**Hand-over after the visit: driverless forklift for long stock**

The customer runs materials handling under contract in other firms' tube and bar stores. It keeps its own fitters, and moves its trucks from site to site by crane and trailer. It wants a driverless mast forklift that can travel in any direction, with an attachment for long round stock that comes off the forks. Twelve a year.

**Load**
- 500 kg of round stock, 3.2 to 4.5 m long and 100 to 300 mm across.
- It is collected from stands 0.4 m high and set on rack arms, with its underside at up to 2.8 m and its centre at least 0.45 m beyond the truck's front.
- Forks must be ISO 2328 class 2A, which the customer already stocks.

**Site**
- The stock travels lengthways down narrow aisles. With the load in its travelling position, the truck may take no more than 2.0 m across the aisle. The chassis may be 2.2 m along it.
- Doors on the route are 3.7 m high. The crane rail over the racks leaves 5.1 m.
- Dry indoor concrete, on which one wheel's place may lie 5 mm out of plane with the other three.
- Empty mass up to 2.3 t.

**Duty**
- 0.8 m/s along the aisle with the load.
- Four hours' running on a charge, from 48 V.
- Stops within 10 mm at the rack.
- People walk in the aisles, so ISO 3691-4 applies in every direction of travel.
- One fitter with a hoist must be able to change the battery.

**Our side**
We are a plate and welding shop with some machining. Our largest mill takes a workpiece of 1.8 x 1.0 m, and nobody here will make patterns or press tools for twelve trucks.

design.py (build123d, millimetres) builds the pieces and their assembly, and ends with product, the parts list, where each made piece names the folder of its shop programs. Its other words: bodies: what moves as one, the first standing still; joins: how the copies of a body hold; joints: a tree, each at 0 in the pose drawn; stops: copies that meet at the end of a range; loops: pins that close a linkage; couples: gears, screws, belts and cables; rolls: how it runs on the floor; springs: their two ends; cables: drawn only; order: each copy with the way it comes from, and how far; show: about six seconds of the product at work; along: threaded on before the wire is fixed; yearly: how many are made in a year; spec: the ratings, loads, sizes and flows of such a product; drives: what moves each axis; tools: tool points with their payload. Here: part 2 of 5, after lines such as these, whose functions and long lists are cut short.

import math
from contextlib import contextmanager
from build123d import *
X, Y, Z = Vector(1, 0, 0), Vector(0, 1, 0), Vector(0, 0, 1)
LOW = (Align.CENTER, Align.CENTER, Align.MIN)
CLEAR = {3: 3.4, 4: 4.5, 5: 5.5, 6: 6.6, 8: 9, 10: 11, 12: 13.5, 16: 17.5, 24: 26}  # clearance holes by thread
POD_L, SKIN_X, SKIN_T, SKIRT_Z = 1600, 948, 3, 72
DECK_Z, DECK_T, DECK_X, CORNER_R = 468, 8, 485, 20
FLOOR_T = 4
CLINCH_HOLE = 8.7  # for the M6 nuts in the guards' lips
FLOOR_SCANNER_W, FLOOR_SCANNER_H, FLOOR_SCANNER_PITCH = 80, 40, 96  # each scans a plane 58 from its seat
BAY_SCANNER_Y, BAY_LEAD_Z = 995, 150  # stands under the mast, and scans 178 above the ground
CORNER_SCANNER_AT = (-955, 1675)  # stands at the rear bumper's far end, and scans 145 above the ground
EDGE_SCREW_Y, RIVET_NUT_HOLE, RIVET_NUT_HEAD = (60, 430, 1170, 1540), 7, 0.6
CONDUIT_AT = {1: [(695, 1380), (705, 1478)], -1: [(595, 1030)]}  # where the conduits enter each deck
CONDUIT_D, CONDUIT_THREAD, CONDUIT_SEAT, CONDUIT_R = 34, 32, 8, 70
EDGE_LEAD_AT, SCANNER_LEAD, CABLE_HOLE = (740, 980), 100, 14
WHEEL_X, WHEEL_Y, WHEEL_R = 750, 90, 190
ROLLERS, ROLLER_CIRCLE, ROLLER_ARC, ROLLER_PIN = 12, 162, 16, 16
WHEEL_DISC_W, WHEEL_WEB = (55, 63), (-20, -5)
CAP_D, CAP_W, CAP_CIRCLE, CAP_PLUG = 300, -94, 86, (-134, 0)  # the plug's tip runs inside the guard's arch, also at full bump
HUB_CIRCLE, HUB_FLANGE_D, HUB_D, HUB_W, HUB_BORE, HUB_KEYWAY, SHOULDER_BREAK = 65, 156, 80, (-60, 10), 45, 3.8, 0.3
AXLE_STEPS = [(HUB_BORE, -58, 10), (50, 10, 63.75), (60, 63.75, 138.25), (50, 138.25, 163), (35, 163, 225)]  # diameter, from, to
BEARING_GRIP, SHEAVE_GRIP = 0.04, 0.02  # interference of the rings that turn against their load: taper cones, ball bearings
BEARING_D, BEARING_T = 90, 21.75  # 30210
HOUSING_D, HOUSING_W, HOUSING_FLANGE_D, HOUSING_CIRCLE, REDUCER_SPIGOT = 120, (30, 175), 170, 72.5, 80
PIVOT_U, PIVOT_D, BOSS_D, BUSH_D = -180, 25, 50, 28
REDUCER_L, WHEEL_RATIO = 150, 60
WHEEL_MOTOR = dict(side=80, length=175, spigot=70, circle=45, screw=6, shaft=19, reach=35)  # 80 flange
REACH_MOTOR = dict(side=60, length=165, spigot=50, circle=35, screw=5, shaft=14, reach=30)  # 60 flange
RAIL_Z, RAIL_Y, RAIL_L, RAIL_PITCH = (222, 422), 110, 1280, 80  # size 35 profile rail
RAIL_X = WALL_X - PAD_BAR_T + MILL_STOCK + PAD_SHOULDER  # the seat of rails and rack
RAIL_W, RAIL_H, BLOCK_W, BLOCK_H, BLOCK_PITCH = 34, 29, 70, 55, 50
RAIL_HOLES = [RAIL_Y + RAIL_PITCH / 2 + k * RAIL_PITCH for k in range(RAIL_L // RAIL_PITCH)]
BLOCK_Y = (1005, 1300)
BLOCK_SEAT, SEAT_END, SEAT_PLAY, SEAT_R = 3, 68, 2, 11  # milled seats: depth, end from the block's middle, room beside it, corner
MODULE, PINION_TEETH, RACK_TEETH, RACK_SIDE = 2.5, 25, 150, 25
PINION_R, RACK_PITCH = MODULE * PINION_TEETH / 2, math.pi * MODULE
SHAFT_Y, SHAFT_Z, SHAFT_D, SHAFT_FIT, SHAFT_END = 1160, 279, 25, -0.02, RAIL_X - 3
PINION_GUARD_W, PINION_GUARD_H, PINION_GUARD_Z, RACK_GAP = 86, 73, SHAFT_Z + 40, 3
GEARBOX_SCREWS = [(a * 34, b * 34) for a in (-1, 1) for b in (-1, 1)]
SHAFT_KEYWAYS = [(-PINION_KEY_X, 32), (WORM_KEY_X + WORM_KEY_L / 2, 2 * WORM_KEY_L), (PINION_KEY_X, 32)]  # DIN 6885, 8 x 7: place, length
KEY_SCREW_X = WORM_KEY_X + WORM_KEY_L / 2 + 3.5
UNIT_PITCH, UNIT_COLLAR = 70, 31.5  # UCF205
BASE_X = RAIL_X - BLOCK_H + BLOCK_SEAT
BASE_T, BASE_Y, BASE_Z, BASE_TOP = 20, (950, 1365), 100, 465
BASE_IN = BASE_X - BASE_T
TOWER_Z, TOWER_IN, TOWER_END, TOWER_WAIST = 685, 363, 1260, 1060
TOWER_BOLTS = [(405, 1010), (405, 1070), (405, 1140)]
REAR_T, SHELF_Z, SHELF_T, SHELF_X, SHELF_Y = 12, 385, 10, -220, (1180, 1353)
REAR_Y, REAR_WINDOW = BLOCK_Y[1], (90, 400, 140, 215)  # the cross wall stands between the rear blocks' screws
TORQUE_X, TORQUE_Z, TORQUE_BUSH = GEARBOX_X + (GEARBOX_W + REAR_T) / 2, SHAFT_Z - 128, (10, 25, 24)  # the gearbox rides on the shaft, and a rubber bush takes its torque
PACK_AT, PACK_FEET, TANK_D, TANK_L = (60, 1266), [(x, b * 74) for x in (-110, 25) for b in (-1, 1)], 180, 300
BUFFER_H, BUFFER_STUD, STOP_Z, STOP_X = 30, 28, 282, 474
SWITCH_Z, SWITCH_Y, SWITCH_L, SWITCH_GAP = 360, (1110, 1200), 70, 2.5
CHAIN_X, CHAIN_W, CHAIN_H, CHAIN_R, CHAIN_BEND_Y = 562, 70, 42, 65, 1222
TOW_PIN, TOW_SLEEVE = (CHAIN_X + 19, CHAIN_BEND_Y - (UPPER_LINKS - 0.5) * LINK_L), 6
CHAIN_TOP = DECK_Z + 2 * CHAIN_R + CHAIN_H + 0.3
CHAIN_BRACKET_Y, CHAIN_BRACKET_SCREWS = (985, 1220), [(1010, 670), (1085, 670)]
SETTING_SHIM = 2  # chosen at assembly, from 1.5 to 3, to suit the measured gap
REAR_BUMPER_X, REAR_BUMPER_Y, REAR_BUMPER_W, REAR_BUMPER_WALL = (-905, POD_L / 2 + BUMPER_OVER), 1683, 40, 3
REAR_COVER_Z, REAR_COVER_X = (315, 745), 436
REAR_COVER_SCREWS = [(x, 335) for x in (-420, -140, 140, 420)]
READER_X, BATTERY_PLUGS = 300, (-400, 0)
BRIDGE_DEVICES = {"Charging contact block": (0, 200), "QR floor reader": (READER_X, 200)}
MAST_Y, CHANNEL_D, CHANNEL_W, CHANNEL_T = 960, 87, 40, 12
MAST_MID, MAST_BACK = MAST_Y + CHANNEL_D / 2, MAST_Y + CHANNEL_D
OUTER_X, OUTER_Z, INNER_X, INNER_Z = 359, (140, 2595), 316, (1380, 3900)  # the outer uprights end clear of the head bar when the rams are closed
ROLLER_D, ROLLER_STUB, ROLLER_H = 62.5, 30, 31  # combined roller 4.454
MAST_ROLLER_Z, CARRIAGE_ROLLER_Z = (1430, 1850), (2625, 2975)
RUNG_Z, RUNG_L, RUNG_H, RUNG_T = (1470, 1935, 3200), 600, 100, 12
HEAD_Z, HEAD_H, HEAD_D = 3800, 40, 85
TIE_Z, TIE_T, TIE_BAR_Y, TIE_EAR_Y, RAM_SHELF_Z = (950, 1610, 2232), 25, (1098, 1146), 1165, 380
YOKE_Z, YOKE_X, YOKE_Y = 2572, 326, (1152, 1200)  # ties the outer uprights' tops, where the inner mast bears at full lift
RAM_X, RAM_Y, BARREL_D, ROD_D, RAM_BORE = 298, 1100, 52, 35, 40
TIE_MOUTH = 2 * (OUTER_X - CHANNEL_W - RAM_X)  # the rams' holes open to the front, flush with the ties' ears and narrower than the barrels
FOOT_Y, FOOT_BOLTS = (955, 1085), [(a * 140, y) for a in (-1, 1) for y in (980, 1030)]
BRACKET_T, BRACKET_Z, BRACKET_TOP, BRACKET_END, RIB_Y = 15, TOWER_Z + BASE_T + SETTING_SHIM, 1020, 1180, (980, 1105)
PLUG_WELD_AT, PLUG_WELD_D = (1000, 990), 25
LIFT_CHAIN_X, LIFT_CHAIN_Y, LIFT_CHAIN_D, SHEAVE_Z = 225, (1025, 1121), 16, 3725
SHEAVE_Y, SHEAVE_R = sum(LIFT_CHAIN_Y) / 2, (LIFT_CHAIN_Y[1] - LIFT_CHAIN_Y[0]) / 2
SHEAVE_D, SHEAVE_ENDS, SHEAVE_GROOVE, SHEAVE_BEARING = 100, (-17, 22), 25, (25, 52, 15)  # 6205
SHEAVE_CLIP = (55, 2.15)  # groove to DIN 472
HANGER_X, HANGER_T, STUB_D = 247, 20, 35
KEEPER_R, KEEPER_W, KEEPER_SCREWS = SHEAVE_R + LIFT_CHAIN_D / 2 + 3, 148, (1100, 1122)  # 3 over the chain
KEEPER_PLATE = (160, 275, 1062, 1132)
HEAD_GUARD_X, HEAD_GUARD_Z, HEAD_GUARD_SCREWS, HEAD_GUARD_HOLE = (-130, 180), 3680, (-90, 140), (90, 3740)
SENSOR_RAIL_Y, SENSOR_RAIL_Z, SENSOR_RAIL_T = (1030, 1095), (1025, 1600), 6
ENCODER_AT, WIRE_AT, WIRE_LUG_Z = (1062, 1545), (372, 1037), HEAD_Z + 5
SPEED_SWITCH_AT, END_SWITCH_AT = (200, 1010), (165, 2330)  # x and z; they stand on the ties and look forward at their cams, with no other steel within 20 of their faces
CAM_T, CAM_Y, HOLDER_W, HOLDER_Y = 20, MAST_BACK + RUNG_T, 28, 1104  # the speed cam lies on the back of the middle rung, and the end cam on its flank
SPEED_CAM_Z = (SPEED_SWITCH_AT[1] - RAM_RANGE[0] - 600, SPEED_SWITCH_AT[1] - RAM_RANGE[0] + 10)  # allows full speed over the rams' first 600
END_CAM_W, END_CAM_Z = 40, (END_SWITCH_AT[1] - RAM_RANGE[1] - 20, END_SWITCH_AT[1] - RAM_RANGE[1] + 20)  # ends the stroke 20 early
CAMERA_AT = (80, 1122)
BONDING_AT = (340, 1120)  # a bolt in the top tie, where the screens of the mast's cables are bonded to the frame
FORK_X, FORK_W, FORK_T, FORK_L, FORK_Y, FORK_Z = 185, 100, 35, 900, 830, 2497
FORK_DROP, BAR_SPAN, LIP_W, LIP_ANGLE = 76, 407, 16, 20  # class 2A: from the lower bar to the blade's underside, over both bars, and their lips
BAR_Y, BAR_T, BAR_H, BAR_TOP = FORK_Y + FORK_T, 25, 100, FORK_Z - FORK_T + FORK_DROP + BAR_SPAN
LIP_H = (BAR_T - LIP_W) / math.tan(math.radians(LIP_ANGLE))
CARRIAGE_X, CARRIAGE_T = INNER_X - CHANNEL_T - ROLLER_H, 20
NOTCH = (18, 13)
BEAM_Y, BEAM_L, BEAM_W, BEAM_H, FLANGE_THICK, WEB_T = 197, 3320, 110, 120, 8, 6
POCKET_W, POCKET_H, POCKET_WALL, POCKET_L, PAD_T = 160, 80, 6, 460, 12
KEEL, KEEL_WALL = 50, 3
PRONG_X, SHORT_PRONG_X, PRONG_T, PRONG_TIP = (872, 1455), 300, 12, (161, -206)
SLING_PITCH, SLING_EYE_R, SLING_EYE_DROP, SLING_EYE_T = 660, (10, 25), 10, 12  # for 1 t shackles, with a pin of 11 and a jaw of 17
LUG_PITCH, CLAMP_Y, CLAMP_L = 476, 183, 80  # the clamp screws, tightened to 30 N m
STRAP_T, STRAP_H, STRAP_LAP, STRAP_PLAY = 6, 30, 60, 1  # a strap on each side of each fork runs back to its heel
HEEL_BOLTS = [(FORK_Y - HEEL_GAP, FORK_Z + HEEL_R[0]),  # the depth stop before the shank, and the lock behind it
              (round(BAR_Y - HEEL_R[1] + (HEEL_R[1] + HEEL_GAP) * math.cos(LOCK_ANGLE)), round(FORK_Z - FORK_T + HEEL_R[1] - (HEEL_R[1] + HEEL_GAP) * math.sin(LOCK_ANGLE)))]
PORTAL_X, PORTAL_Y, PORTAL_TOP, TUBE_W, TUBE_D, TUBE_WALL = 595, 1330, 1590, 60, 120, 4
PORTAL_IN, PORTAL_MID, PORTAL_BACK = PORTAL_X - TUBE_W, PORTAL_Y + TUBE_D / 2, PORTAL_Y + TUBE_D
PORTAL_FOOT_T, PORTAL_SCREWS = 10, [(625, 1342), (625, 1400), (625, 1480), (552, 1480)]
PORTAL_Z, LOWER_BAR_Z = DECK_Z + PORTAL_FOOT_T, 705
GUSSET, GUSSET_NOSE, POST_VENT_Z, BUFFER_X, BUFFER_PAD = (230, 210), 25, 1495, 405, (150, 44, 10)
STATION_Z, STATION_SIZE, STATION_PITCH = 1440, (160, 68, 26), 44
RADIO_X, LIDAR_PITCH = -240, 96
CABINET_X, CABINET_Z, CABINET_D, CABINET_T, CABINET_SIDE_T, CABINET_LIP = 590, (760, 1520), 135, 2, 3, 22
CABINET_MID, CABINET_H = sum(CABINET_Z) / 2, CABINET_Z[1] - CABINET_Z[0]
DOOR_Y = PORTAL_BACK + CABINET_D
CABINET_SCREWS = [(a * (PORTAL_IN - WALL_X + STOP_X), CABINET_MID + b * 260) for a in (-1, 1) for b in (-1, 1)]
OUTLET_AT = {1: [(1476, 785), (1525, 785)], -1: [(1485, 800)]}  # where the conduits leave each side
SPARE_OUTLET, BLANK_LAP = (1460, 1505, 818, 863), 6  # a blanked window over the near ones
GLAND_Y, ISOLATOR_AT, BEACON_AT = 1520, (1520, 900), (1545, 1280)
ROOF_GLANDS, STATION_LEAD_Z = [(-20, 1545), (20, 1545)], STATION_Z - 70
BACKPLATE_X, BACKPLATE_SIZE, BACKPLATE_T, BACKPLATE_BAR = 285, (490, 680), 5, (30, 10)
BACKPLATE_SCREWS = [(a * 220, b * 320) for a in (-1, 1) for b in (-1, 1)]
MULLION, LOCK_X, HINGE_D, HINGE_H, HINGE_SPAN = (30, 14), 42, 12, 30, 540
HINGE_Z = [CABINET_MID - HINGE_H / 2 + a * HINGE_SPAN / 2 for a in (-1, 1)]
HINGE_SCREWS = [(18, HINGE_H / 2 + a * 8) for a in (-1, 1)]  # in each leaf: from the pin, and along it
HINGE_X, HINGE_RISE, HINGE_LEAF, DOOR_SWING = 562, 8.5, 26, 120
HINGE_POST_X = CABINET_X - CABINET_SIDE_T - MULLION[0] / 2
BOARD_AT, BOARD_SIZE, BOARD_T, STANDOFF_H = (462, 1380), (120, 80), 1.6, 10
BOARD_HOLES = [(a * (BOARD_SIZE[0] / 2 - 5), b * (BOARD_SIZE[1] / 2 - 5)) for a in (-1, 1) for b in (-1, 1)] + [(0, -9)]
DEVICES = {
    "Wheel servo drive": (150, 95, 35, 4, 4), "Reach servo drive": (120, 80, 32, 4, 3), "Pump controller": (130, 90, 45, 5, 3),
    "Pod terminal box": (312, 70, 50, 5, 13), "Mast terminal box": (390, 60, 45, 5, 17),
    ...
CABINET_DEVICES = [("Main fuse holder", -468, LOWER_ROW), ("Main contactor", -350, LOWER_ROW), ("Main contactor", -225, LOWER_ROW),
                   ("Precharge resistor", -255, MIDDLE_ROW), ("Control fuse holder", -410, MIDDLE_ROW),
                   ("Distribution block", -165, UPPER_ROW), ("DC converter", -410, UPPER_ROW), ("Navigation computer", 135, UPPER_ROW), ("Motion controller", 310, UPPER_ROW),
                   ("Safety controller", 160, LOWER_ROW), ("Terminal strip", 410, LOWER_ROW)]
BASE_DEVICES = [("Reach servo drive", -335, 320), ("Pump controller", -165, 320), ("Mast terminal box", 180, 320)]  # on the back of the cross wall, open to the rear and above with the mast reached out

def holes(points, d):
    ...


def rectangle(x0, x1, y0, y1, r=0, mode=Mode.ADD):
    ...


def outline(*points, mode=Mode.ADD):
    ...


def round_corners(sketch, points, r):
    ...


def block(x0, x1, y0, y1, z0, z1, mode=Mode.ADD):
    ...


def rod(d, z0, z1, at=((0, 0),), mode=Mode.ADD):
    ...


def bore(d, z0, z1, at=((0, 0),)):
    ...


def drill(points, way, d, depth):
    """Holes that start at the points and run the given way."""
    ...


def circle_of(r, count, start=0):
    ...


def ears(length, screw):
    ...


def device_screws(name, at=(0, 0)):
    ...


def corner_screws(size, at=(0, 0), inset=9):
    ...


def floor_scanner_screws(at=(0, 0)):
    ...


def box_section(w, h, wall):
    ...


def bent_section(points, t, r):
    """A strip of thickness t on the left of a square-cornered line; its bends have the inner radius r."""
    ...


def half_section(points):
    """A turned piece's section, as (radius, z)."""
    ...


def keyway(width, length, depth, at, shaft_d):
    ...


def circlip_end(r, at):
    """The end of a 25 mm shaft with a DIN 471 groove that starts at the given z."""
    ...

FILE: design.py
def make_scanner_shelf():
    (x, y), half = CORNER_SCANNER_AT, FLOOR_SCANNER_PITCH / 2 + 9
    with BuildPart() as shelf:
        with BuildSketch():
            rectangle(x - FLOOR_SCANNER_W / 2, REAR_BUMPER_X[0] + 70, y - half, y + half, 8)
            holes(floor_scanner_screws(CORNER_SCANNER_AT), 5)
        extrude(amount=SHELF_T / 2, both=True)
    return shelf.part


def make_battery_cover():
    """Its back lies on z = 0, with x across and y up; the wings fold outward."""
    with BuildPart() as cover:
        section = bent_section([(-REAR_COVER_X, 16), (-REAR_COVER_X, 0), (REAR_COVER_X, 0), (REAR_COVER_X, 16)], CABINET_T, CABINET_T)
        extrude(Plane.XZ.offset(-REAR_COVER_Z[0]) * section, amount=REAR_COVER_Z[1] - REAR_COVER_Z[0], dir=Y)
        bore(CLEAR[6], 0, CABINET_T, REAR_COVER_SCREWS)
        with BuildSketch():
            for x, _ in BRIDGE_DEVICES.values():
                rectangle(-x - 16, -x + 16, REAR_COVER_Z[1] - 110, REAR_COVER_Z[1] + 20, 12)
        extrude(amount=CABINET_T, mode=Mode.SUBTRACT)
    return cover.part


# ---------------------------------------------------------------- Mast base
def block_screws():
    return [(y + a * BLOCK_PITCH / 2, z + b * BLOCK_PITCH / 2) for y in BLOCK_Y for z in RAIL_Z for a in (-1, 1) for b in (-1, 1)]


def unit_screws():
    return [(SHAFT_Y + a * UNIT_PITCH / 2, SHAFT_Z + b * UNIT_PITCH / 2) for a in (-1, 1) for b in (-1, 1)]


def block_seats():
    """Each seat's open end, closed end, bottom and top. The mast leans forward, so that the front blocks bear on the top shoulder, and the rear ones on the bottom one."""
    return [(y + end * 90, y - end * SEAT_END, z - BLOCK_W / 2 - SEAT_PLAY * (end < 0), z + BLOCK_W / 2 + SEAT_PLAY * (end > 0)) for end, y in zip((-1, 1), BLOCK_Y) for z in RAIL_Z]


def base_side(side):
    """Sketched as y and z; the blocks' seats lie on the face toward the pod."""
    front, rear = BASE_Y
    with BuildPart() as plate:
        with BuildSketch() as sketch:
            waist = [(TOWER_WAIST, BASE_TOP), (TOWER_WAIST, 600)]
            outline((front, BASE_Z), (rear, BASE_Z), (rear, BASE_TOP), *waist, (TOWER_END, 660), (TOWER_END, TOWER_Z), (front, TOWER_Z))
            round_corners(sketch, waist, 30)
            holes(block_screws(), CLEAR[8])
            holes([(SHAFT_Y, SHAFT_Z)], 32)
            holes(unit_screws(), 10)
            if side > 0:
                holes([(y, SWITCH_Z) for y in SWITCH_Y], 12)
                holes(CHAIN_BRACKET_SCREWS, 8)
        extrude(amount=BASE_T / 2, both=True)
        with BuildSketch(Plane.XY.offset(side * BASE_T / 2)):
            for seat in block_seats():
                rectangle(*seat, SEAT_R)
        extrude(amount=BLOCK_SEAT, both=True, mode=Mode.SUBTRACT)
    return plate.part


def make_near_base_side():
    return base_side(1)


def make_far_base_side():
    return base_side(-1)


def make_base_floor():
    with BuildPart() as plate:
        with BuildSketch():
            rectangle(-BASE_IN, BASE_IN, *BASE_Y)
            rectangle(-200, 330, 1110, 1265, 30, Mode.SUBTRACT)
            holes(FOOT_BOLTS, 16)
            holes([(a * FLOOR_SCANNER_PITCH / 2, BAY_SCANNER_Y) for a in (-1, 1)], 5)
        extrude(amount=BASE_T / 2, both=True)
    return plate.part


def make_base_rear():
    with BuildPart() as plate:
        with BuildSketch():
            rectangle(-BASE_IN, BASE_IN, BASE_Z + BASE_T, SHELF_Z - SHELF_T)
            rectangle(*REAR_WINDOW, 20, Mode.SUBTRACT)
            for name, x, z in BASE_DEVICES:
                holes(device_screws(name, (x, z)), DEVICES[name][3])
        extrude(amount=REAR_T / 2, both=True)
    return plate.part


def make_tower_rib():
    with BuildPart() as rib:
        with BuildSketch():
            rectangle(TOWER_IN, BASE_IN, BASE_Z + BASE_T, TOWER_Z)
        extrude(amount=BRACKET_T / 2, both=True)
    return rib.part


def make_tower_cap():
    with BuildPart() as cap:
        with BuildSketch():
            rectangle(TOWER_IN, BASE_X, BASE_Y[0], TOWER_END)
            holes(TOWER_BOLTS, 16)
        extrude(amount=BASE_T / 2, both=True)
    return cap.part


def make_torque_arm():
    """Sketched about the cross shaft."""
    eye, half = TORQUE_Z - SHAFT_Z, 52
    with BuildPart() as arm:
        with BuildSketch() as sketch:
            corners = [(25, eye - 26), (half, -half), (half, half), (-half, half), (-half, -half), (-25, eye - 26)]
            outline(*corners)
            round_corners(sketch, corners, 15)
            holes([(0, 0)], 44)
            holes(GEARBOX_SCREWS, CLEAR[8])
            holes([(0, eye)], TORQUE_BUSH[1])
        extrude(amount=REAR_T / 2, both=True)
    return arm.part


def make_torque_lug():
    with BuildPart() as lug:
        with BuildSketch() as sketch:
            rectangle(-25, 25, BASE_Z + BASE_T, TORQUE_Z + 22)
            round_corners(sketch, [(a * 25, TORQUE_Z + 22) for a in (-1, 1)], 15)
            holes([(0, TORQUE_Z)], 10)
        extrude(amount=BRACKET_T / 2, both=True)
    return lug.part


def make_pump_shelf():
    with BuildPart() as plate:
        with BuildSketch():
            rectangle(SHELF_X, BASE_IN, *SHELF_Y)
            holes([(PACK_AT[0] + x, PACK_AT[1] + y) for x, y in PACK_FEET], 8)
        extrude(amount=SHELF_T / 2, both=True)
    return plate.part


def make_cross_shaft():
    with BuildPart() as shaft:
        rod(SHAFT_D + SHAFT_FIT, -SHAFT_END, SHAFT_END)
        chamfer(shaft.edges().filter_by(GeomType.CIRCLE), 1)
        for at, length in SHAFT_KEYWAYS:
            keyway(8, length, 4, at, SHAFT_D)
        drill([(SHAFT_D / 2 - 4, 0, KEY_SCREW_X)], -X, 4, 13)
    return shaft.part


def make_pinion_guard():
    """A hood over the hub, whose cheeks run on under the rack: its top lies on z = 0, z points down and x outward."""
    w, length, under_rack = PINION_GUARD_W / 2, SHAFT_END - BASE_X, PINION_GUARD_Z - (SHAFT_Z + PINION_R - MODULE) + RACK_GAP
    with BuildPart() as guard:
        extrude(Plane.YZ * bent_section([(-w, PINION_GUARD_H), (-w, 0), (w, 0), (w, PINION_GUARD_H)], SKIN_T, SKIN_T), amount=length, dir=X)
        block(RAIL_X - RACK_SIDE - RACK_GAP - BASE_X, length, -w, w, 0, under_rack, Mode.SUBTRACT)
    return guard.part


def make_chain_bracket():
    """Its shelf lies on z = 0 over the energy chain; x is outward from the tower, and y is the truck's."""
    t, reach = FLOOR_T, CHAIN_X + CHAIN_W / 2 + 3 - BASE_X
    with BuildPart() as bracket:
        section = bent_section([(0, TOWER_Z + 12.3 - CHAIN_TOP), (0, 0), (reach, 0)], t, t)
        extrude(Plane.XZ.offset(-CHAIN_BRACKET_Y[0]) * section, amount=CHAIN_BRACKET_Y[1] - CHAIN_BRACKET_Y[0], dir=Y)
        drill([(0, y, z - CHAIN_TOP) for y, z in CHAIN_BRACKET_SCREWS], X, CLEAR[8], t)
        bore(CLEAR[6], 0, t, [(TOW_PIN[0] - BASE_X, TOW_PIN[1])])
    return bracket.part


# ---------------------------------------------------------------- Mast
def channel_section():
    """The back of the web lies on y = 0, and the flanges point to +y."""
    with BuildSketch() as section:
        rectangle(-CHANNEL_D / 2, CHANNEL_D / 2, 0, CHANNEL_W)
        rectangle(CHANNEL_T - CHANNEL_D / 2, CHANNEL_D / 2 - CHANNEL_T, CHANNEL_T, CHANNEL_W, mode=Mode.SUBTRACT)
    return section.sketch


def make_outer_upright():
    with BuildPart() as upright:
        extrude(channel_section(), amount=OUTER_Z[1] - OUTER_Z[0])
    return upright.part


def make_inner_upright():
    with BuildPart() as upright:
        extrude(channel_section(), amount=INNER_Z[1] - INNER_Z[0])
        drill([(0, 0, z - INNER_Z[0]) for z in MAST_ROLLER_Z], Y, ROLLER_STUB, CHANNEL_T)
    return upright.part


def tie_outline():
    """A bar behind the mast whose ends pass round the rams to the outer uprights."""
    ear, front = OUTER_X - CHANNEL_W, MAST_BACK + RUNG_T + 4
    half = [(RAM_X - 85, TIE_BAR_Y[0]), (RAM_X - 45, front), (ear, front), (ear, MAST_BACK), (OUTER_X, MAST_BACK), (OUTER_X, TIE_EAR_Y - 30), (OUTER_X - 30, TIE_EAR_Y),
            (RAM_X - 65, TIE_EAR_Y), (RAM_X - 125, TIE_BAR_Y[1])]
    return [*half, *[(-x, y) for x, y in half[::-1]]]


def make_mast_tie():
    with BuildPart() as tie:
        with BuildSketch():
            outline(*tie_outline())
            holes([(s * RAM_X, RAM_Y) for s in (-1, 1)], BARREL_D + 2)
            for x in (-RAM_X, RAM_X):
                rectangle(x - TIE_MOUTH / 2, x + TIE_MOUTH / 2, MAST_BACK, RAM_Y, mode=Mode.SUBTRACT)
            holes([(s * LIFT_CHAIN_X, LIFT_CHAIN_Y[1]) for s in (-1, 1)], CLEAR[16])
            holes([(CAMERA_AT[0] + x, CAMERA_AT[1]) for x, _ in ears(100, 5)], 5)
            holes([BONDING_AT], CLEAR[12])
        extrude(amount=TIE_T / 2, both=True)
    return tie.part


def make_mast_yoke():
    """Rods, chains and the inner mast's sheaves pass inside it."""
    with BuildPart() as yoke:
        with BuildSketch() as sketch:
            half = [(YOKE_X, YOKE_Y[0]), (YOKE_X, MAST_BACK), (OUTER_X, MAST_BACK), (OUTER_X, YOKE_Y[1] - 30), (OUTER_X - 30, YOKE_Y[1])]
            outline(*half, *[(-x, y) for x, y in half[::-1]])
            round_corners(sketch, [(s * YOKE_X, YOKE_Y[0]) for s in (-1, 1)], 30)
        extrude(amount=TIE_T / 2, both=True)
    return yoke.part


def make_ram_shelf():
    with BuildPart() as shelf:
        with BuildSketch():
            outline(*tie_outline())
            rectangle(-RAM_X, RAM_X, MAST_BACK + RUNG_T + 4, TIE_BAR_Y[0])
            holes([(s * RAM_X, RAM_Y) for s in (-1, 1)], CLEAR[16])
        extrude(amount=TIE_T / 2, both=True)
    return shelf.part


def make_foot_web():
    with BuildPart() as web:
        with BuildSketch():
            rectangle(-OUTER_X, OUTER_X, OUTER_Z[0], RAM_SHELF_Z - TIE_T / 2)
            rectangle(-12, 12, OUTER_Z[0] - 20, BAY_LEAD_Z + 12, 8, Mode.SUBTRACT)
        extrude(amount=BRACKET_T / 2, both=True)
    return web.part


def make_mast_foot():
    with BuildPart() as foot:
        with BuildSketch():
            rectangle(-OUTER_X, OUTER_X, *FOOT_Y)
            rectangle(-65, 65, FOOT_Y[0] - 20, BAY_SCANNER_Y + FLOOR_SCANNER_W / 2 + 5, 10, Mode.SUBTRACT)
            holes(FOOT_BOLTS, CLEAR[16])
        extrude(amount=BASE_T / 2, both=True)
    return foot.part


def make_bracket_plate():
    with BuildPart() as plate:
        with BuildSketch():
            outline((BASE_Y[0], BRACKET_Z + BASE_T), (BRACKET_END, BRACKET_Z + BASE_T), (BRACKET_END, 850), (MAST_BACK + 15, 955), (MAST_BACK - 20, BRACKET_TOP), (BASE_Y[0], BRACKET_TOP))
            holes([PLUG_WELD_AT], PLUG_WELD_D)
        extrude(amount=BRACKET_T / 2, both=True)
    return plate.part


def make_bracket_foot():
    with BuildPart() as foot:
        with BuildSketch():
            rectangle(OUTER_X, BASE_X, BASE_Y[0], BRACKET_END)
            holes(TOWER_BOLTS, CLEAR[16])
        extrude(amount=BASE_T / 2, both=True)
    return foot.part


def make_bracket_shim():
    with BuildPart() as shim:
        with BuildSketch():
            rectangle(TOWER_IN, BASE_X, BASE_Y[0], BRACKET_END)
            holes(TOWER_BOLTS, CLEAR[16])
        extrude(amount=SETTING_SHIM / 2, both=True)
    return shim.part


def make_bracket_rib():
    with BuildPart() as rib:
        with BuildSketch():
            outline((0, 0), (BASE_X - OUTER_X - BRACKET_T - 6, 0), (BASE_X - OUTER_X - BRACKET_T - 6, 15), (10, 170), (0, 170))
        extrude(amount=SHELF_T / 2, both=True)
    return rib.part


def encoder_screws():
    return [(ENCODER_AT[0], ENCODER_AT[1] + z) for z, _ in ears(70, 5)]


def make_sensor_rail():
    with BuildPart() as rail:
        with BuildSketch():
            rectangle(*SENSOR_RAIL_Y, *SENSOR_RAIL_Z)
            holes(encoder_screws(), 5)
        extrude(amount=SENSOR_RAIL_T / 2, both=True)
    return rail.part


def switch_holder(height):
    """Sketched about the switch, which stands so high over its tie's middle."""
    with BuildPart() as holder:
        with BuildSketch() as sketch:
            rectangle(-HOLDER_W / 2, HOLDER_W / 2, TIE_T / 2 - height, HOLDER_W / 2)
            round_corners(sketch, [(a * HOLDER_W / 2, HOLDER_W / 2) for a in (-1, 1)], 8)
            holes([(0, 0)], 12)
        extrude(amount=SENSOR_RAIL_T / 2, both=True)
    return holder.part


def make_speed_switch_holder():
    return switch_holder(SPEED_SWITCH_AT[1] - TIE_Z[0])


def make_end_switch_holder():
    return switch_holder(END_SWITCH_AT[1] - TIE_Z[-1])


def make_rung():
    with BuildPart() as rung:
        Box(RUNG_H, RUNG_T, RUNG_L)
    return rung.part


def switch_cam(width, start, end):
    with BuildPart() as cam:
        Box(width, CAM_T, end - start)
    return cam.part


def make_speed_cam():
    return switch_cam(CAM_T, *SPEED_CAM_Z)


def make_end_cam():
    return switch_cam(END_CAM_W, *END_CAM_Z)


def make_head_bar():
    """Along z; +x points to the rear and +y up."""
    with BuildPart() as bar:
        Box(HEAD_D, HEAD_H, 2 * INNER_X + 12)
        drill([(RAM_Y - MAST_BACK - HEAD_D / 2, HEAD_H / 2, s * RAM_X) for s in (-1, 1)], -Y, CLEAR[16], HEAD_H)
        drill([(y - MAST_BACK - HEAD_D / 2, HEAD_H / 2, s * LIFT_CHAIN_X) for s in (-1, 1) for y in KEEPER_SCREWS], -Y, CLEAR[8], HEAD_H)
        drill([(0, -HEAD_H / 2, x) for x in HEAD_GUARD_SCREWS], Y, 6, 15)
    return bar.part


def make_head_guard():
    """A trough that hangs under the head bar: its top lies on z = 0, and z points down."""
    depth = HEAD_Z - HEAD_GUARD_Z
    with BuildPart() as guard:
        section = bent_section([(-25, depth), (-25, 0), (25, 0), (25, 30)], CABINET_T, CABINET_T)
        extrude(Plane.YZ.offset(HEAD_GUARD_X[0]) * section, amount=HEAD_GUARD_X[1] - HEAD_GUARD_X[0], dir=X)
        fillet(guard.edges().filter_by(Axis.Y).group_by(Axis.Z)[-1], 35)
        bore(CLEAR[6], 0, CABINET_T, [(x, 0) for x in HEAD_GUARD_SCREWS])
        drill([(HEAD_GUARD_HOLE[0], 0, HEAD_Z - HEAD_GUARD_HOLE[1])], Y, CABLE_HOLE, 30)
    return guard.part


def make_wire_lug():
    with BuildPart() as lug:
        with BuildSketch():
            rectangle(INNER_X, WIRE_AT[0] + 9, 2 * WIRE_AT[1] - MAST_BACK, MAST_BACK)
            holes([WIRE_AT], 5.5)
        extrude(amount=SENSOR_RAIL_T)
    return lug.part


def make_sheave_hanger():
    with BuildPart() as hanger:
        with BuildSketch() as sketch:
            low = [(SHEAVE_Y - 30, SHEAVE_Z - 32), (SHEAVE_Y + 30, SHEAVE_Z - 32)]
            outline(*low, (SHEAVE_Y + 50, HEAD_Z), (SHEAVE_Y - 30, HEAD_Z))
            round_corners(sketch, low, 20)
            holes([(SHEAVE_Y, SHEAVE_Z)], STUB_D + 0.3)
        extrude(amount=HANGER_T / 2, both=True)
    return hanger.part


def make_chain_keeper():
    """It arches over the sheave, too close for a slack chain to climb a flange."""
    front, rear, low = SHEAVE_Y - KEEPER_W / 2, SHEAVE_Y + KEEPER_W / 2, SHEAVE_Z + 25
    with BuildPart() as keeper:
        with BuildSketch():
            outline((front, low), (rear, low), (rear, HEAD_Z), (front + 25, HEAD_Z), (front, HEAD_Z - 25))
            holes([(SHEAVE_Y, SHEAVE_Z)], 2 * KEEPER_R)
        extrude(amount=HANGER_T / 2, both=True)
        drill([(y, HEAD_Z, 0) for y in KEEPER_SCREWS], -Y, 8, 17)
    return keeper.part


def make_keeper_plate():
    with BuildPart() as plate:
        with BuildSketch():
            rectangle(*KEEPER_PLATE, 10)
            holes([(LIFT_CHAIN_X, y) for y in KEEPER_SCREWS], CLEAR[8])
        extrude(amount=HANGER_T / 2, both=True)
    return plate.part


def stub_section():
    """z = 0 is the hanger's outer face, and z points to the middle of the mast."""
    shoulder = HANGER_X + HANGER_T - LIFT_CHAIN_X - SHEAVE_BEARING[2]
    return [(0, 0), (STUB_D / 2, 0), (STUB_D / 2, shoulder - 3), (15.5, shoulder - 3), (15.5, shoulder), (12.5, shoulder), *circlip_end(12.5, shoulder + 2 * SHEAVE_BEARING[2])]


def make_sheave_stub():
    with BuildPart() as stub:
        revolve(half_section(stub_section()), Axis.Z)
    return stub.part


def sheave_section():
    (outer, inner), rim, g, (clip, width) = SHEAVE_ENDS, SHEAVE_D / 2, SHEAVE_GROOVE / 2, SHEAVE_CLIP
    seat, tread, b = (SHEAVE_BEARING[1] - SHEAVE_GRIP) / 2, SHEAVE_R - LIFT_CHAIN_D / 2, SHEAVE_BEARING[2]
    return [(seat - 3, outer), (rim, outer), (rim, -g), (tread, -g), (tread, g), (rim, g), (rim, inner), (seat + 1, inner), (seat, inner - 1),
            (seat, b + width), (clip / 2, b + width), (clip / 2, b), (seat, b), (seat, -b), (seat - 3, -b)]


def make_chain_sheave():
    with BuildPart() as sheave:
        revolve(half_section(sheave_section()), Axis.Z)
    return sheave.part


# ---------------------------------------------------------------- Carriage and beam
def make_carriage_side():
    back, front, low = MAST_MID + 36, BAR_Y + BAR_T, BAR_TOP - BAR_SPAN
    with BuildPart() as plate:
        with BuildSketch() as sketch:
            lobes = [(back, low + 15), (back, 2680), (985, 2730), (985, 2880), (back, 2925), (back, 3012), (front + 60, 3012)]
            outline((front, low + 40), (front + 28, low + 40), (front + 28, low + 15), *lobes, (front + 28, BAR_TOP + 15), (front + 28, BAR_TOP - 40), (front, BAR_TOP - 40))
            round_corners(sketch, lobes, 20)
            holes([(MAST_MID, z) for z in CARRIAGE_ROLLER_Z], ROLLER_STUB)
        extrude(amount=CARRIAGE_T / 2, both=True)
    return plate.part


def make_fork_bar():
    """Along x, with its front on z = 0 and its lip along y = 0, to ISO 2328 class 2."""
    with BuildPart() as bar:
        with BuildSketch(Plane.YZ):
            outline((0, 0), (-BAR_H, 0), (-BAR_H, -BAR_T), (-LIP_H, -BAR_T), (0, -LIP_W))
        extrude(amount=CARRIAGE_X, both=True)
        with BuildSketch():
            for s in (-1, 1):
                rectangle(s * FORK_X - NOTCH[0] / 2, s * FORK_X + NOTCH[0] / 2, -NOTCH[1], 0)
        extrude(amount=-BAR_T, mode=Mode.SUBTRACT)
    return bar.part


def make_anchor_lug():
    with BuildPart() as lug:
        with BuildSketch():
            rectangle(LIFT_CHAIN_X - 22, CARRIAGE_X - CARRIAGE_T, 940, MAST_BACK - 3)
            holes([(LIFT_CHAIN_X, LIFT_CHAIN_Y[0])], CLEAR[16])
        extrude(amount=BASE_T / 2, both=True)
    return lug.part


def make_beam_flange():
    with BuildPart() as flange:
        Box(BEAM_W, FLANGE_THICK, BEAM_L)
    return flange.part


def make_beam_web():
    with BuildPart() as web:
        Box(WEB_T, BEAM_H - 2 * FLANGE_THICK, BEAM_L)
        drill([(-WEB_T / 2, 0, s * (BEAM_L / 2 - 45)) for s in (-1, 1)], X, 14, WEB_T)
    return web.part


def make_beam_keel():
    with BuildPart() as tube:
        extrude(box_section(KEEL, KEEL, KEEL_WALL), amount=BEAM_L / 2, both=True)
    return tube.part


def make_web_stiffener():
    with BuildPart() as plate:
        with BuildSketch():
            h = BEAM_H / 2 - FLANGE_THICK
            outline((WEB_T / 2, 8 - h), (WEB_T / 2 + 8, -h), (BEAM_W / 2 - 20, -h), (BEAM_W / 2 - 20, h), (WEB_T / 2 + 8, h), (WEB_T / 2, h - 8))
        extrude(amount=FLANGE_THICK / 2, both=True)
    return plate.part

def make_pocket_pad():
    with BuildPart() as pad:
        with BuildSketch():
            RectangleRounded(2 * FORK_X + POCKET_W + 40, BEAM_W + 30, 6)
        extrude(amount=PAD_T / 2, both=True)
    return pad.part


def make_fork_pocket():
    """Along z; -y is down, and the clamp screw stands at +z."""
    with BuildPart() as pocket:
        extrude(box_section(POCKET_W, POCKET_H, POCKET_WALL), amount=POCKET_L / 2, both=True)
        drill([(0, -POCKET_H / 2, CLAMP_Y)], Y, CLEAR[16], POCKET_WALL)
    return pocket.part


def make_heel_strap():
    """Sketched as y and z, from inside the pocket to behind the fork's heel."""
    (front, top), (rear, _) = HEEL_BOLTS
    start, low = BEAM_Y + POCKET_L / 2 - STRAP_LAP, FORK_Z - STRAP_H
    with BuildPart() as strap:
        with BuildSketch() as sketch:
            ear = [(rear + 18, low), (rear + 18, top + 18), (front - 15, top + 18), (front - 60, FORK_Z)]
            outline((start, low), *ear, (start, FORK_Z))
            round_corners(sketch, ear, 15)
            holes(HEEL_BOLTS, 12.5)
        extrude(amount=STRAP_T / 2, both=True)
    return strap.part


def make_prong():
    """Sketched from the middle of the beam's underside."""
    x, y = PRONG_TIP
    with BuildPart() as prong:
        with BuildSketch() as sketch:
            tip = [(x + 10, y + 2), (x - 7, y - 9)]
            outline((KEEL / 2, 0), (BEAM_W / 2, 0), (101, -66), *tip, (3, -KEEL - 5), (3, -KEEL), (KEEL / 2, -KEEL))
            round_corners(sketch, tip, 7)
        extrude(amount=PRONG_T / 2, both=True)
    return prong.part


def make_short_prong():
    with BuildPart() as prong:
        with BuildSketch() as sketch:
            outline((KEEL / 2, 0), (BEAM_W / 2, 0), (102, -72), (KEEL / 2, -KEEL))
            round_corners(sketch, [(102, -72)], 4)
        extrude(amount=PRONG_T / 2, both=True)
    return prong.part


def make_keel_lug():
    with BuildPart() as lug:
        with BuildSketch():
            outline((KEEL / 2, 0), (BEAM_W / 2, 0), (BEAM_W / 2, -18), (KEEL / 2 + 10, -40), (KEEL / 2, -40))
        extrude(amount=FLANGE_THICK / 2, both=True)
    return lug.part


def make_sling_eye():
    """Sketched from the top edge of the beam's flange; its foot runs on under the flange to the web. Slings hang the load from shackles in these eyes, and draw it up into the prongs."""
    (eye, outer), web = SLING_EYE_R, (WEB_T - BEAM_W) / 2
    roof = eye - outer
    with BuildPart() as lug:
        with BuildSketch():
            with Locations((0, -outer - SLING_EYE_DROP / 2)):
                SlotCenterToCenter(SLING_EYE_DROP, 2 * outer, rotation=90)
                SlotCenterToCenter(SLING_EYE_DROP, 2 * eye, rotation=90, mode=Mode.SUBTRACT)
            rectangle(-outer, 0, -FLANGE_THICK, 0, mode=Mode.SUBTRACT)
            outline((0, -FLANGE_THICK), (web + 6, -FLANGE_THICK), (web, -FLANGE_THICK - 6), (web, roof - 16), (web + 6, roof - 16), (web + 22, roof), (-(eye + outer) / 2, roof))
        extrude(amount=SLING_EYE_T / 2, both=True)
    return lug.part


# ---------------------------------------------------------------- Portal frame and cabinet
def station_screws():
    return [STATION_Z + a * (STATION_SIZE[0] / 2 - 8) for a in (-1, 1)]


def portal_post(side):
    """Stands on z = 0; +x is outward, and the top is mitred."""
    height = PORTAL_TOP - PORTAL_Z
    with BuildPart() as post:
        extrude(box_section(TUBE_W, TUBE_D, TUBE_WALL), amount=height)
        split(bisect_by=Plane((0, 0, height - TUBE_W / 2), z_dir=(-1, 0, 1)), keep=Keep.BOTTOM)
        drill([(0, side * TUBE_D / 2, STATION_LEAD_Z - PORTAL_Z)], Y * -side, CABLE_HOLE, TUBE_WALL)
        drill([(0, -side * TUBE_D / 2, POST_VENT_Z - PORTAL_Z)], Y * side, 9, TUBE_WALL)
        drill([(TUBE_W / 2, 0, z - PORTAL_Z) for z in station_screws()], -X, 4, TUBE_WALL)
        drill([(TUBE_W / 2, 0, STATION_Z - PORTAL_Z)], -X, CABLE_HOLE, TUBE_WALL)
    return post.part


def make_near_portal_post():
    return portal_post(1)


def make_far_portal_post():
    return portal_post(-1)


def make_portal_top_bar():
    """Along z; +x is up."""
    with BuildPart() as bar:
        extrude(box_section(TUBE_W, TUBE_D, TUBE_WALL), amount=PORTAL_X, both=True)
        for s in (-1, 1):
            split(bisect_by=Plane((0, 0, s * (PORTAL_X - TUBE_W / 2)), z_dir=(-1, 0, s)), keep=Keep.BOTTOM)
        drill([(TUBE_W / 2, 0, x) for x, _ in device_screws("Radio", (RADIO_X, 0))], -X, 4, TUBE_WALL)
        drill([(TUBE_W / 2, 0, a * LIDAR_PITCH / 2) for a in (-1, 1)], -X, 4, TUBE_WALL)
    return bar.part


def make_portal_lower_bar():
    """Along z; +x is up and +y the front."""
    with BuildPart() as bar:
        extrude(box_section(TUBE_W, TUBE_D, TUBE_WALL), amount=PORTAL_IN, both=True)
        drill([(TOWER_Z + BASE_T / 2 - LOWER_BAR_Z, TUBE_D / 2, s * BUFFER_X) for s in (-1, 1)], -Y, 11, TUBE_WALL)
    return bar.part


def make_portal_gusset():
    with BuildPart() as gusset:
        with BuildSketch():
            outline((0, 0), (GUSSET[0], 0), (GUSSET[0], GUSSET_NOSE), (GUSSET_NOSE, GUSSET[1]), (0, GUSSET[1]))
        extrude(amount=FLOOR_T / 2, both=True)
    return gusset.part


def make_portal_foot():
    with BuildPart() as foot:
        with BuildSketch():
            rectangle(PORTAL_IN - 5, 645, PORTAL_Y - 8, 1510, 6)
            holes(PORTAL_SCREWS, CLEAR[8])
        extrude(amount=PORTAL_FOOT_T / 2, both=True)
    return foot.part


def make_cabinet_bracket():
    with BuildPart() as bracket:
        with BuildSketch():
            outline((0, 0), (55, 0), (115, CABINET_Z[0] - PORTAL_Z), (0, CABINET_Z[0] - PORTAL_Z))
        extrude(amount=SENSOR_RAIL_T / 2, both=True)
    return bracket.part


def make_buffer_pad():
    with BuildPart() as pad:
        with BuildSketch():
            rectangle(-30, BUFFER_PAD[0] - 30, -BUFFER_PAD[1] / 2, BUFFER_PAD[1] / 2, 3)
            holes([(0, TOWER_Z + BASE_T / 2 - LOWER_BAR_Z)], 8)
        extrude(amount=BUFFER_PAD[2] / 2, both=True)
    return pad.part


def make_cabinet_shell():
    """Its back lies on z = 0 about its middle; +y is down, and z points to the doors."""
    h, half = CABINET_H / 2, CABINET_X - CABINET_SIDE_T
    with BuildPart() as shell:
        section = bent_section([(CABINET_LIP - h, CABINET_D), (-h, CABINET_D), (-h, 0), (h, 0), (h, CABINET_D), (h - CABINET_LIP, CABINET_D)], CABINET_T, CABINET_T)
        extrude(Plane.YZ * section, amount=half, both=True)
        bore(CLEAR[8], 0, CABINET_T, [(x, CABINET_MID - z) for x, z in CABINET_SCREWS])
        bore(CABLE_HOLE + 2, 0, CABINET_T, [(s * (PORTAL_X - TUBE_W / 2), CABINET_MID - STATION_LEAD_Z) for s in (-1, 1)])
        drill([(BATTERY_PLUGS[0], h, GLAND_Y - PORTAL_BACK)], -Y, CONDUIT_THREAD + 0.5, CABINET_T)
        drill([(READER_X, h, GLAND_Y - PORTAL_BACK)], -Y, 16.5, CABINET_T)
        drill([(x, -h, y - PORTAL_BACK) for x, y in ROOF_GLANDS], Y, 16.5, CABINET_T)
    return shell.part


def cabinet_side(side):
    with BuildPart() as plate:
        with BuildSketch():
            rectangle(PORTAL_BACK, DOOR_Y, *CABINET_Z, 4)
            holes(OUTLET_AT[side], CONDUIT_THREAD + 0.5)
            if side < 0:
                holes([ISOLATOR_AT, BEACON_AT], 22.3)
            else:
                rectangle(*SPARE_OUTLET, 3, Mode.SUBTRACT)
        extrude(amount=CABINET_SIDE_T / 2, both=True)
    return plate.part


def make_near_cabinet_side():
    return cabinet_side(1)


def make_far_cabinet_side():
    return cabinet_side(-1)


def make_blanking_plate():
    front, rear, low, high = SPARE_OUTLET
    with BuildPart() as plate:
        with BuildSketch():
            rectangle(front - BLANK_LAP, rear + BLANK_LAP, low - BLANK_LAP, high + BLANK_LAP, 3)
        extrude(amount=CABINET_T / 2, both=True)
    return plate.part


def make_mullion():
    with BuildPart() as bar:
        Box(*MULLION, CABINET_H - 2 * CABINET_LIP)
    return bar.part


def make_hinge_post():
    with BuildPart() as bar:
        Box(*MULLION, CABINET_H - 2 * CABINET_LIP)
        drill([(HINGE_X + u - HINGE_POST_X, MULLION[1] / 2, z - down - CABINET_MID) for z in HINGE_Z for u, down in HINGE_SCREWS], -Y, 5, MULLION[1])
    return bar.part


def make_backplate_bar():
    with BuildPart() as bar:
        Box(*BACKPLATE_BAR, 2 * BACKPLATE_X + BACKPLATE_SIZE[0])
        drill([(0, BACKPLATE_BAR[1] / 2, s * BACKPLATE_X + x) for s in (-1, 1) for x, z in BACKPLATE_SCREWS if z > 0], -Y, 6, BACKPLATE_BAR[1])
    return bar.part


def backplate(side):
    with BuildPart() as plate:
        with BuildSketch():
            RectangleRounded(*BACKPLATE_SIZE, 5)
            holes(BACKPLATE_SCREWS, CLEAR[6])
            for name, x, z in CABINET_DEVICES:
                if x * side > 0:
                    holes(device_screws(name, (x - side * BACKPLATE_X, z - CABINET_MID)), DEVICES[name][3])
            if side > 0:
                holes([(BOARD_AT[0] - BACKPLATE_X + x, BOARD_AT[1] - CABINET_MID + z) for x, z in BOARD_HOLES], 3)
        extrude(amount=BACKPLATE_T / 2, both=True)
    return plate.part


def make_control_backplate():
    return backplate(1)


def make_power_backplate():
    return backplate(-1)


def make_cabinet_door():
    """Its outside lies on z = 0; x runs from the cabinet's middle to the hinges."""
    h = CABINET_H / 2 + CABINET_T + 1
    with BuildPart() as door:
        extrude(Plane.YZ.offset(2) * bent_section([(-h, 16), (-h, 0), (h, 0), (h, 16)], CABINET_T, CABINET_T), amount=HINGE_X - 2.5, dir=X)
        with BuildSketch():
            with Locations((LOCK_X, 0)):
                Circle(9.6)
                Rectangle(20, 16.2, mode=Mode.INTERSECT)
        extrude(amount=CABINET_T, mode=Mode.SUBTRACT)
        bore(CLEAR[5], 0, CABINET_T, [(HINGE_X - u, z + up - CABINET_MID) for z in HINGE_Z for u, up in HINGE_SCREWS])
    return door.part


def make_interface_board():
    with BuildPart() as board:
        with BuildSketch():
            Rectangle(*BOARD_SIZE)
            holes(BOARD_HOLES, 3.2)
        extrude(amount=BOARD_T)
    return board.part


# ---------------------------------------------------------------- Standard parts
CAP_HEAD = {3: (5.5, 2.5), 4: (7, 3), 5: (8.5, 4), 6: (10, 5), 8: (13, 6), 10: (16, 8), 12: (18, 10), 16: (24, 14)}  # ISO 4762: head, key
BUTTON_HEAD = {3: (5.7, 1.65, 2), 4: (7.6, 2.2, 2.5), 5: (9.5, 2.75, 3), 6: (10.5, 3.3, 4), 8: (14, 4.4, 5)}  # ISO 7380: head, height, key


def hexagon(across, z0, z1, mode=Mode.ADD):
    with BuildSketch(Plane.XY.offset(z0)) as section:
        RegularPolygon(across / 2, 6, major_radius=False)
    extrude(section.sketch, amount=z1 - z0, dir=Z, mode=mode)


def make_cap_screw(d, length):
    with BuildPart() as screw:
        rod(d, -length, 0)
        rod(CAP_HEAD[d][0], 0, d)
        hexagon(CAP_HEAD[d][1], 0.45 * d, d, Mode.SUBTRACT)
    return screw.part


def make_button_screw(d, length):
    head, height, key = BUTTON_HEAD[d]
    with BuildPart() as screw:
        revolve(half_section([(0, -length), (d / 2, -length), (d / 2, 0), (head / 2, 0), (head / 2, 0.15 * height), (0.42 * head, 0.6 * height), (0.25 * head, height), (0, height)]), Axis.Z)
        hexagon(key, 0.4 * height, height, Mode.SUBTRACT)
    return screw.part


def make_hexagon_bolt(d, length):
    with BuildPart() as bolt:
        rod(d, -length, 0)
        hexagon(1.5 * d, 0, 0.625 * d)
    return bolt.part


def make_set_screw(d, length):
    with BuildPart() as screw:
        rod(d, -length, 0)
        hexagon(d / 2, -d / 2, 0, Mode.SUBTRACT)
    return screw.part


def make_nut(d, across, height):
    with BuildPart() as nut:
        hexagon(across, 0, height)
        bore(d, 0, height)
    return nut.part


def make_lock_nut():
    with BuildPart() as nut:
        hexagon(18, 0, 10.8)
        rod(16.9, 10.8, 14.4)
        bore(12, 0, 14.4)
    return nut.part


def make_ring(inside, outside, height):
    with BuildPart() as ring:
        rod(outside, 0, height)
        bore(inside, 0, height)
    return ring.part


def make_dowel():
    with BuildPart() as dowel:
        rod(16, 0, 40)
        chamfer(dowel.edges().filter_by(GeomType.CIRCLE), 1.6)
    return dowel.part


def make_key(width, height, length):
    with BuildPart() as key:
        with BuildSketch(Plane.YZ):
            SlotOverall(length, width, rotation=90)
        extrude(amount=height)
    return key.part


def make_circlip():
    with BuildPart() as clip:
        with BuildSketch():
            with Locations((0, 0.6)):
                Circle(14.35)
            rectangle(-6.1, 6.1, -15.5, -8)
            holes([(0, 0)], 23.9)
            rectangle(-2.1, 2.1, -17, 0, mode=Mode.SUBTRACT)
            holes([(-4.1, -13.6), (4.1, -13.6)], 2)
        extrude(amount=1.2)
    return clip.part


def make_pivot_bush():
    with BuildPart() as bush:
        rod(BUSH_D, -20, 0)
        rod(35, 0, 1.5)
        bore(PIVOT_D, -20, 1.5)
    return bush.part


def make_bore_circlip():
    with BuildPart() as clip:
        with BuildSketch():
            Circle(SHEAVE_CLIP[0] / 2)
            holes([(0, -0.9)], 47.5)
            rectangle(-8.8, 8.8, -25.5, -20)
            rectangle(-3.8, 3.8, -28, 0, mode=Mode.SUBTRACT)
            holes([(-6.3, -22.5), (6.3, -22.5)], 2.5)
        extrude(amount=2)
    return clip.part


def make_clinch_nut():
    with BuildPart() as nut:
        rod(11, 0, 4)
        rod(CLINCH_HOLE, -0.9, 0)
        bore(6, -0.9, 4)
    return nut.part


def make_rivet_nut():
    with BuildPart() as nut:
        rod(7.9, 0, RIVET_NUT_HEAD)
        rod(RIVET_NUT_HOLE, -11.9, 0)  # setting folds a collar behind the wall
        bore(5, -11.9, 0)
        bore(5.6, -6.4, RIVET_NUT_HEAD)
    return nut.part


def make_eye_bolt():
    with BuildPart() as bolt:
        revolve(half_section([(0, -27), (8, -27), (8, 0), (17.5, 0), (17.5, 5.4), (4, 12), (0, 12)]), Axis.Z)
        with Locations(Location((0, 0, 30.5), (90, 0, 0))):
            Torus(24.5, 7)
    return bolt.part


def make_rubber_buffer():
    with BuildPart() as buffer:
        rod(40, 0, BUFFER_H)
        rod(8, -BUFFER_STUD, 0)
        bore(8, BUFFER_H - 9, BUFFER_H)
    return buffer.part


def make_taper_bearing_cup():
    with BuildPart() as cup:
        revolve(half_section([(36.75, 0), (43.5, 0), (45, 1.5), (45, 17), (41.62, 17)]), Axis.Z)
    return cup.part


def make_taper_bearing_cone():
    with BuildPart() as cone:
        revolve(half_section([(25, 1.75), (30, 1.75), (30, 3.5), (37.71, 3.5), (41.44, 16.5), (33, 18.5), (33, BEARING_T), (26.5, BEARING_T), (25, 20.25)]), Axis.Z)
    return cone.part


def make_shaft_seal():
    with BuildPart() as seal:
        revolve(half_section([(25, 0), (35.2, 0), (36, 0.8), (36, 8), (33, 8), (33, 2.2), (27.4, 2.2), (27.4, 7.6), (26.8, 7.6), (25, 5.8), (26.6, 2.2), (25, 0.8)]), Axis.Z)
    return seal.part


def make_bearing_inner_ring():
    return make_ring(SHEAVE_BEARING[0], 33.6, SHEAVE_BEARING[2])


def make_bearing_outer_ring():
    return make_ring(33.7, *SHEAVE_BEARING[1:])


def make_standoff():
    with BuildPart() as standoff:
        hexagon(5.5, 0, STANDOFF_H)
        rod(3, -6, 0)
        bore(3, STANDOFF_H - 7, STANDOFF_H)
    return standoff.part


def make_conduit_fitting():
    with BuildPart() as fitting:
        rod(CONDUIT_THREAD, -14, 0)
        hexagon(41, 0, 6)
        rod(40, 6, 22)
        bore(26, -14, CONDUIT_SEAT)
        bore(CONDUIT_D, CONDUIT_SEAT, 22)
    return fitting.part


def rounded(corners, r):
    """(corner's number, point, direction) along a line whose corners are bent to the radius r."""
    corners = [Vector(p) for p in corners]
    legs = [b - a for a, b in zip(corners, corners[1:])]
    ways = [leg.normalized() for leg in legs]
    line = [(0, corners[0], ways[0])]
    for k in range(1, len(legs)):
        room = min(legs[k - 1].length * (0.98 if k == 1 else 0.49), legs[k].length * (0.98 if k == len(legs) - 1 else 0.49))
        cut = min(r * math.tan(math.radians(ways[k - 1].get_angle(ways[k]) / 2)), room)
        line += [(k, corners[k] - ways[k - 1] * cut, ways[k - 1]), (k, corners[k] + ways[k] * cut, ways[k])] if cut > 0.1 else [(k, corners[k], ways[k])]
    return [*line, (len(legs), corners[-1], ways[-1])]


def conduit_corners(side, k):
    """From the cabinet's side down to the deck."""
    (y, z), (x, foot) = OUTLET_AT[side][k], CONDUIT_AT[side][k]
    knee = [(CABINET_X + 82, y, z), (x, foot, z - 160)] if side > 0 else [(CABINET_X + 100, y, z), (CABINET_X + 80, y - 220, z - 60), (x, foot, z - 190)]
    return [(side * a, b, c) for a, b, c in [(CABINET_X + CONDUIT_SEAT, y, z), *knee, (x, foot, DECK_Z + CONDUIT_SEAT)]]


def make_conduit(side, k):
    line = rounded(conduit_corners(side, k), CONDUIT_R)
    with BuildPart() as conduit:
        with BuildLine() as path:
            for n, ((_, a, way), (_, b, _)) in enumerate(zip(line, line[1:])):
                TangentArc(a, b, tangent=way) if n % 2 else Line(a, b)
        with BuildSketch(Plane(line[0][1], z_dir=line[0][2])):
            Circle(CONDUIT_D / 2)
            Circle(CONDUIT_D / 2 - 1.5, mode=Mode.SUBTRACT)
        sweep(path=path.wire())
    return conduit.part


def make_gland(thread, way):
    with BuildPart() as gland:
        rod(thread, -14, 0)
        hexagon(1.25 * thread, 0, 5)
        rod(1.2 * thread, 5, 0.6 * thread)
        bore(way, -14, thread)
    return gland.part


# ---------------------------------------------------------------- Bought units: wheels and drives
def roller_profile():
    """(radius, z) along a roller that rolls on the wheel's circle at 45 degrees."""
    turns = [math.radians(ROLLER_ARC * k / 4) for k in range(-4, 5)]
    return [(math.sqrt(1 + math.tan(u) ** 2 / 2) * (WHEEL_R * math.cos(u) - ROLLER_CIRCLE), (ROLLER_CIRCLE * math.tan(u) + WHEEL_R * math.sin(u)) / math.sqrt(2)) for u in turns]


def roller_places(hand):
    return [Rot(0, 0, 360 * k / ROLLERS) * Pos(ROLLER_CIRCLE, 0, 0) * Rot(45 * hand, 0, 0) for k in range(ROLLERS)]


def make_mecanum_roller():
    profile = roller_profile()
    r, end = ROLLER_PIN / 2 + 0.05, profile[-1][1]
    with BuildPart() as roller:
        with BuildSketch(Plane.XZ):
            with BuildLine():
                Spline(*profile)
                Polyline(profile[-1], (r, end), (r, -end), profile[0])
            make_face()
        revolve(axis=Axis.Z)
    return roller.part


def mecanum_frame(hand):
    """Two discs on a drum with a web; bent lugs hold the rollers' pins."""
    end, (inside, outside) = roller_profile()[-1][1] + 0.2, WHEEL_DISC_W
    with BuildPart() as lugs:
        with BuildSketch(Plane.XY.offset(end), Plane.XY.offset(-end - 8)):
            Circle(15)
            rectangle(-42, 0, -15, 15)
        extrude(amount=8)
        rod(ROLLER_PIN, -end - 8, end + 8)
        hexagon(19, end + 8, end + 15)
        hexagon(19, -end - 15, -end - 8)
    with BuildPart() as wheel:
        revolve(half_section([(HUB_D / 2, WHEEL_WEB[0]), (97, WHEEL_WEB[0]), (97, -inside), (78, -inside), (78, -outside), (138, -outside), (138, -inside), (105, -inside), (105, inside),
                              (138, inside), (138, outside), (97, outside), (97, WHEEL_WEB[1]), (HUB_D / 2, WHEEL_WEB[1])]), Axis.Z)
        with Locations(*roller_places(hand)):
            add(lugs.part)
        bore(CLEAR[12], *WHEEL_WEB, circle_of(HUB_CIRCLE, 8, 22.5))
        bore(8, -outside, -inside, circle_of(CAP_CIRCLE, 4, 45))
    return wheel.part


def make_left_mecanum_wheel():
    return mecanum_frame(-1)


def make_right_mecanum_wheel():
    return mecanum_frame(1)


def motor_screws(motor):
    return circle_of(motor["circle"], 4, 45)


def make_reducer_case():
    """Its flange seats on z = 0, and the motor on its far end."""
    with BuildPart() as case:
        rod(REDUCER_SPIGOT - 0.05, -8, 0)
        rod(HOUSING_FLANGE_D, 0, 12)
        rod(115, 12, REDUCER_L - 25)
        block(-45, 45, -45, 45, REDUCER_L - 25, REDUCER_L)
        bore(55.1, -8, 70)
        bore(40.1, 70, REDUCER_L)
        bore(WHEEL_MOTOR["spigot"], REDUCER_L - 4, REDUCER_L)
        bore(CLEAR[10], 0, 12, circle_of(HOUSING_CIRCLE, 6, 30))
        bore(6, REDUCER_L - 15, REDUCER_L, motor_screws(WHEEL_MOTOR))
    return case.part


def make_reducer_output():
    with BuildPart() as sleeve:
        shoulder = AXLE_STEPS[-1][1] - HOUSING_W[1]
        rod(55, shoulder, 69.9)
        bore(35, shoulder, 55)
        block(0, 20.8, -5, 5, shoulder, 55, Mode.SUBTRACT)
    return sleeve.part


def make_reducer_input():
    with BuildPart() as sun:
        rod(40, 70.1, REDUCER_L - 6)
        bore(WHEEL_MOTOR["shaft"], REDUCER_L - WHEEL_MOTOR["reach"] - 2, REDUCER_L)
    return sun.part


def motor_sockets(motor):
    return [Vector(0, motor["side"] / 2 + 18, motor["length"] - back) for back in (75, 25)]


def servo_case(motor):
    """Its flange seats on z = 0, and the shaft points to -z; brake and encoder are at the far end."""
    side, length = motor["side"], motor["length"]
    with BuildPart() as case:
        with BuildSketch():
            RectangleRounded(side, side, 4)
        extrude(amount=length)
        rod(motor["spigot"] - 0.05, -3, 0)
        with Locations(*[(1.15 * x, 1.15 * y, 8) for x, y in motor_screws(motor)]):
            Box(side / 3.6, side / 3.6, length, align=LOW, mode=Mode.SUBTRACT)
        for socket in motor_sockets(motor):
            block(-11, 11, side / 2, socket.Y, socket.Z - 11, socket.Z + 11)
        bore(CLEAR[motor["screw"]], 0, 8, motor_screws(motor))
        bore(motor["shaft"] + 0.1, -3, length - 20)
        bore(0.55 * side + 0.6, 24.9, length - 69.9)
    return case.part


def servo_rotor(motor):
    with BuildPart() as rotor:
        rod(motor["shaft"], -motor["reach"], motor["length"] - 21)
        rod(0.55 * motor["side"], 25, motor["length"] - 70)
    return rotor.part


def make_wheel_motor():
    return servo_case(WHEEL_MOTOR)


def make_wheel_motor_rotor():
    return servo_rotor(WHEEL_MOTOR)


def make_reach_motor():
    return servo_case(REACH_MOTOR)


def make_reach_motor_rotor():
    return servo_rotor(REACH_MOTOR)


# ---------------------------------------------------------------- Bought units: reach
def rail_section(play):
    w, waist, h = RAIL_W / 2 + play, 12.5 + play, RAIL_H
    half = [(w, 0), (w, 13), (waist, 17), (waist, 20), (w, 23), (w, h - 1.5 + play), (w - 1.5, h + play)]
    with BuildSketch(Plane.YZ) as section:
        outline(*half, *[(-y, z) for y, z in half[::-1]])
    return section.sketch


def make_profile_rail():
    with BuildPart() as rail:
        extrude(rail_section(0), amount=RAIL_L / 2, both=True)
        with Locations(*[(y - RAIL_Y - RAIL_L / 2, 0, RAIL_H) for y in RAIL_HOLES]):
            CounterBoreHole(4.5, 7, 12)
    return rail.part


def make_rail_block():
    with BuildPart() as carriage:
        block(-40, 40, -BLOCK_W / 2, BLOCK_W / 2, 7.5, BLOCK_H)
        block(-56, 56, -34, 34, 7.5, BLOCK_H - 2.5)
        extrude(rail_section(0.05), amount=60, both=True, mode=Mode.SUBTRACT)
        bore(8, BLOCK_H - 12, BLOCK_H, corner_screws((BLOCK_PITCH, BLOCK_PITCH), inset=0))
    return carriage.part
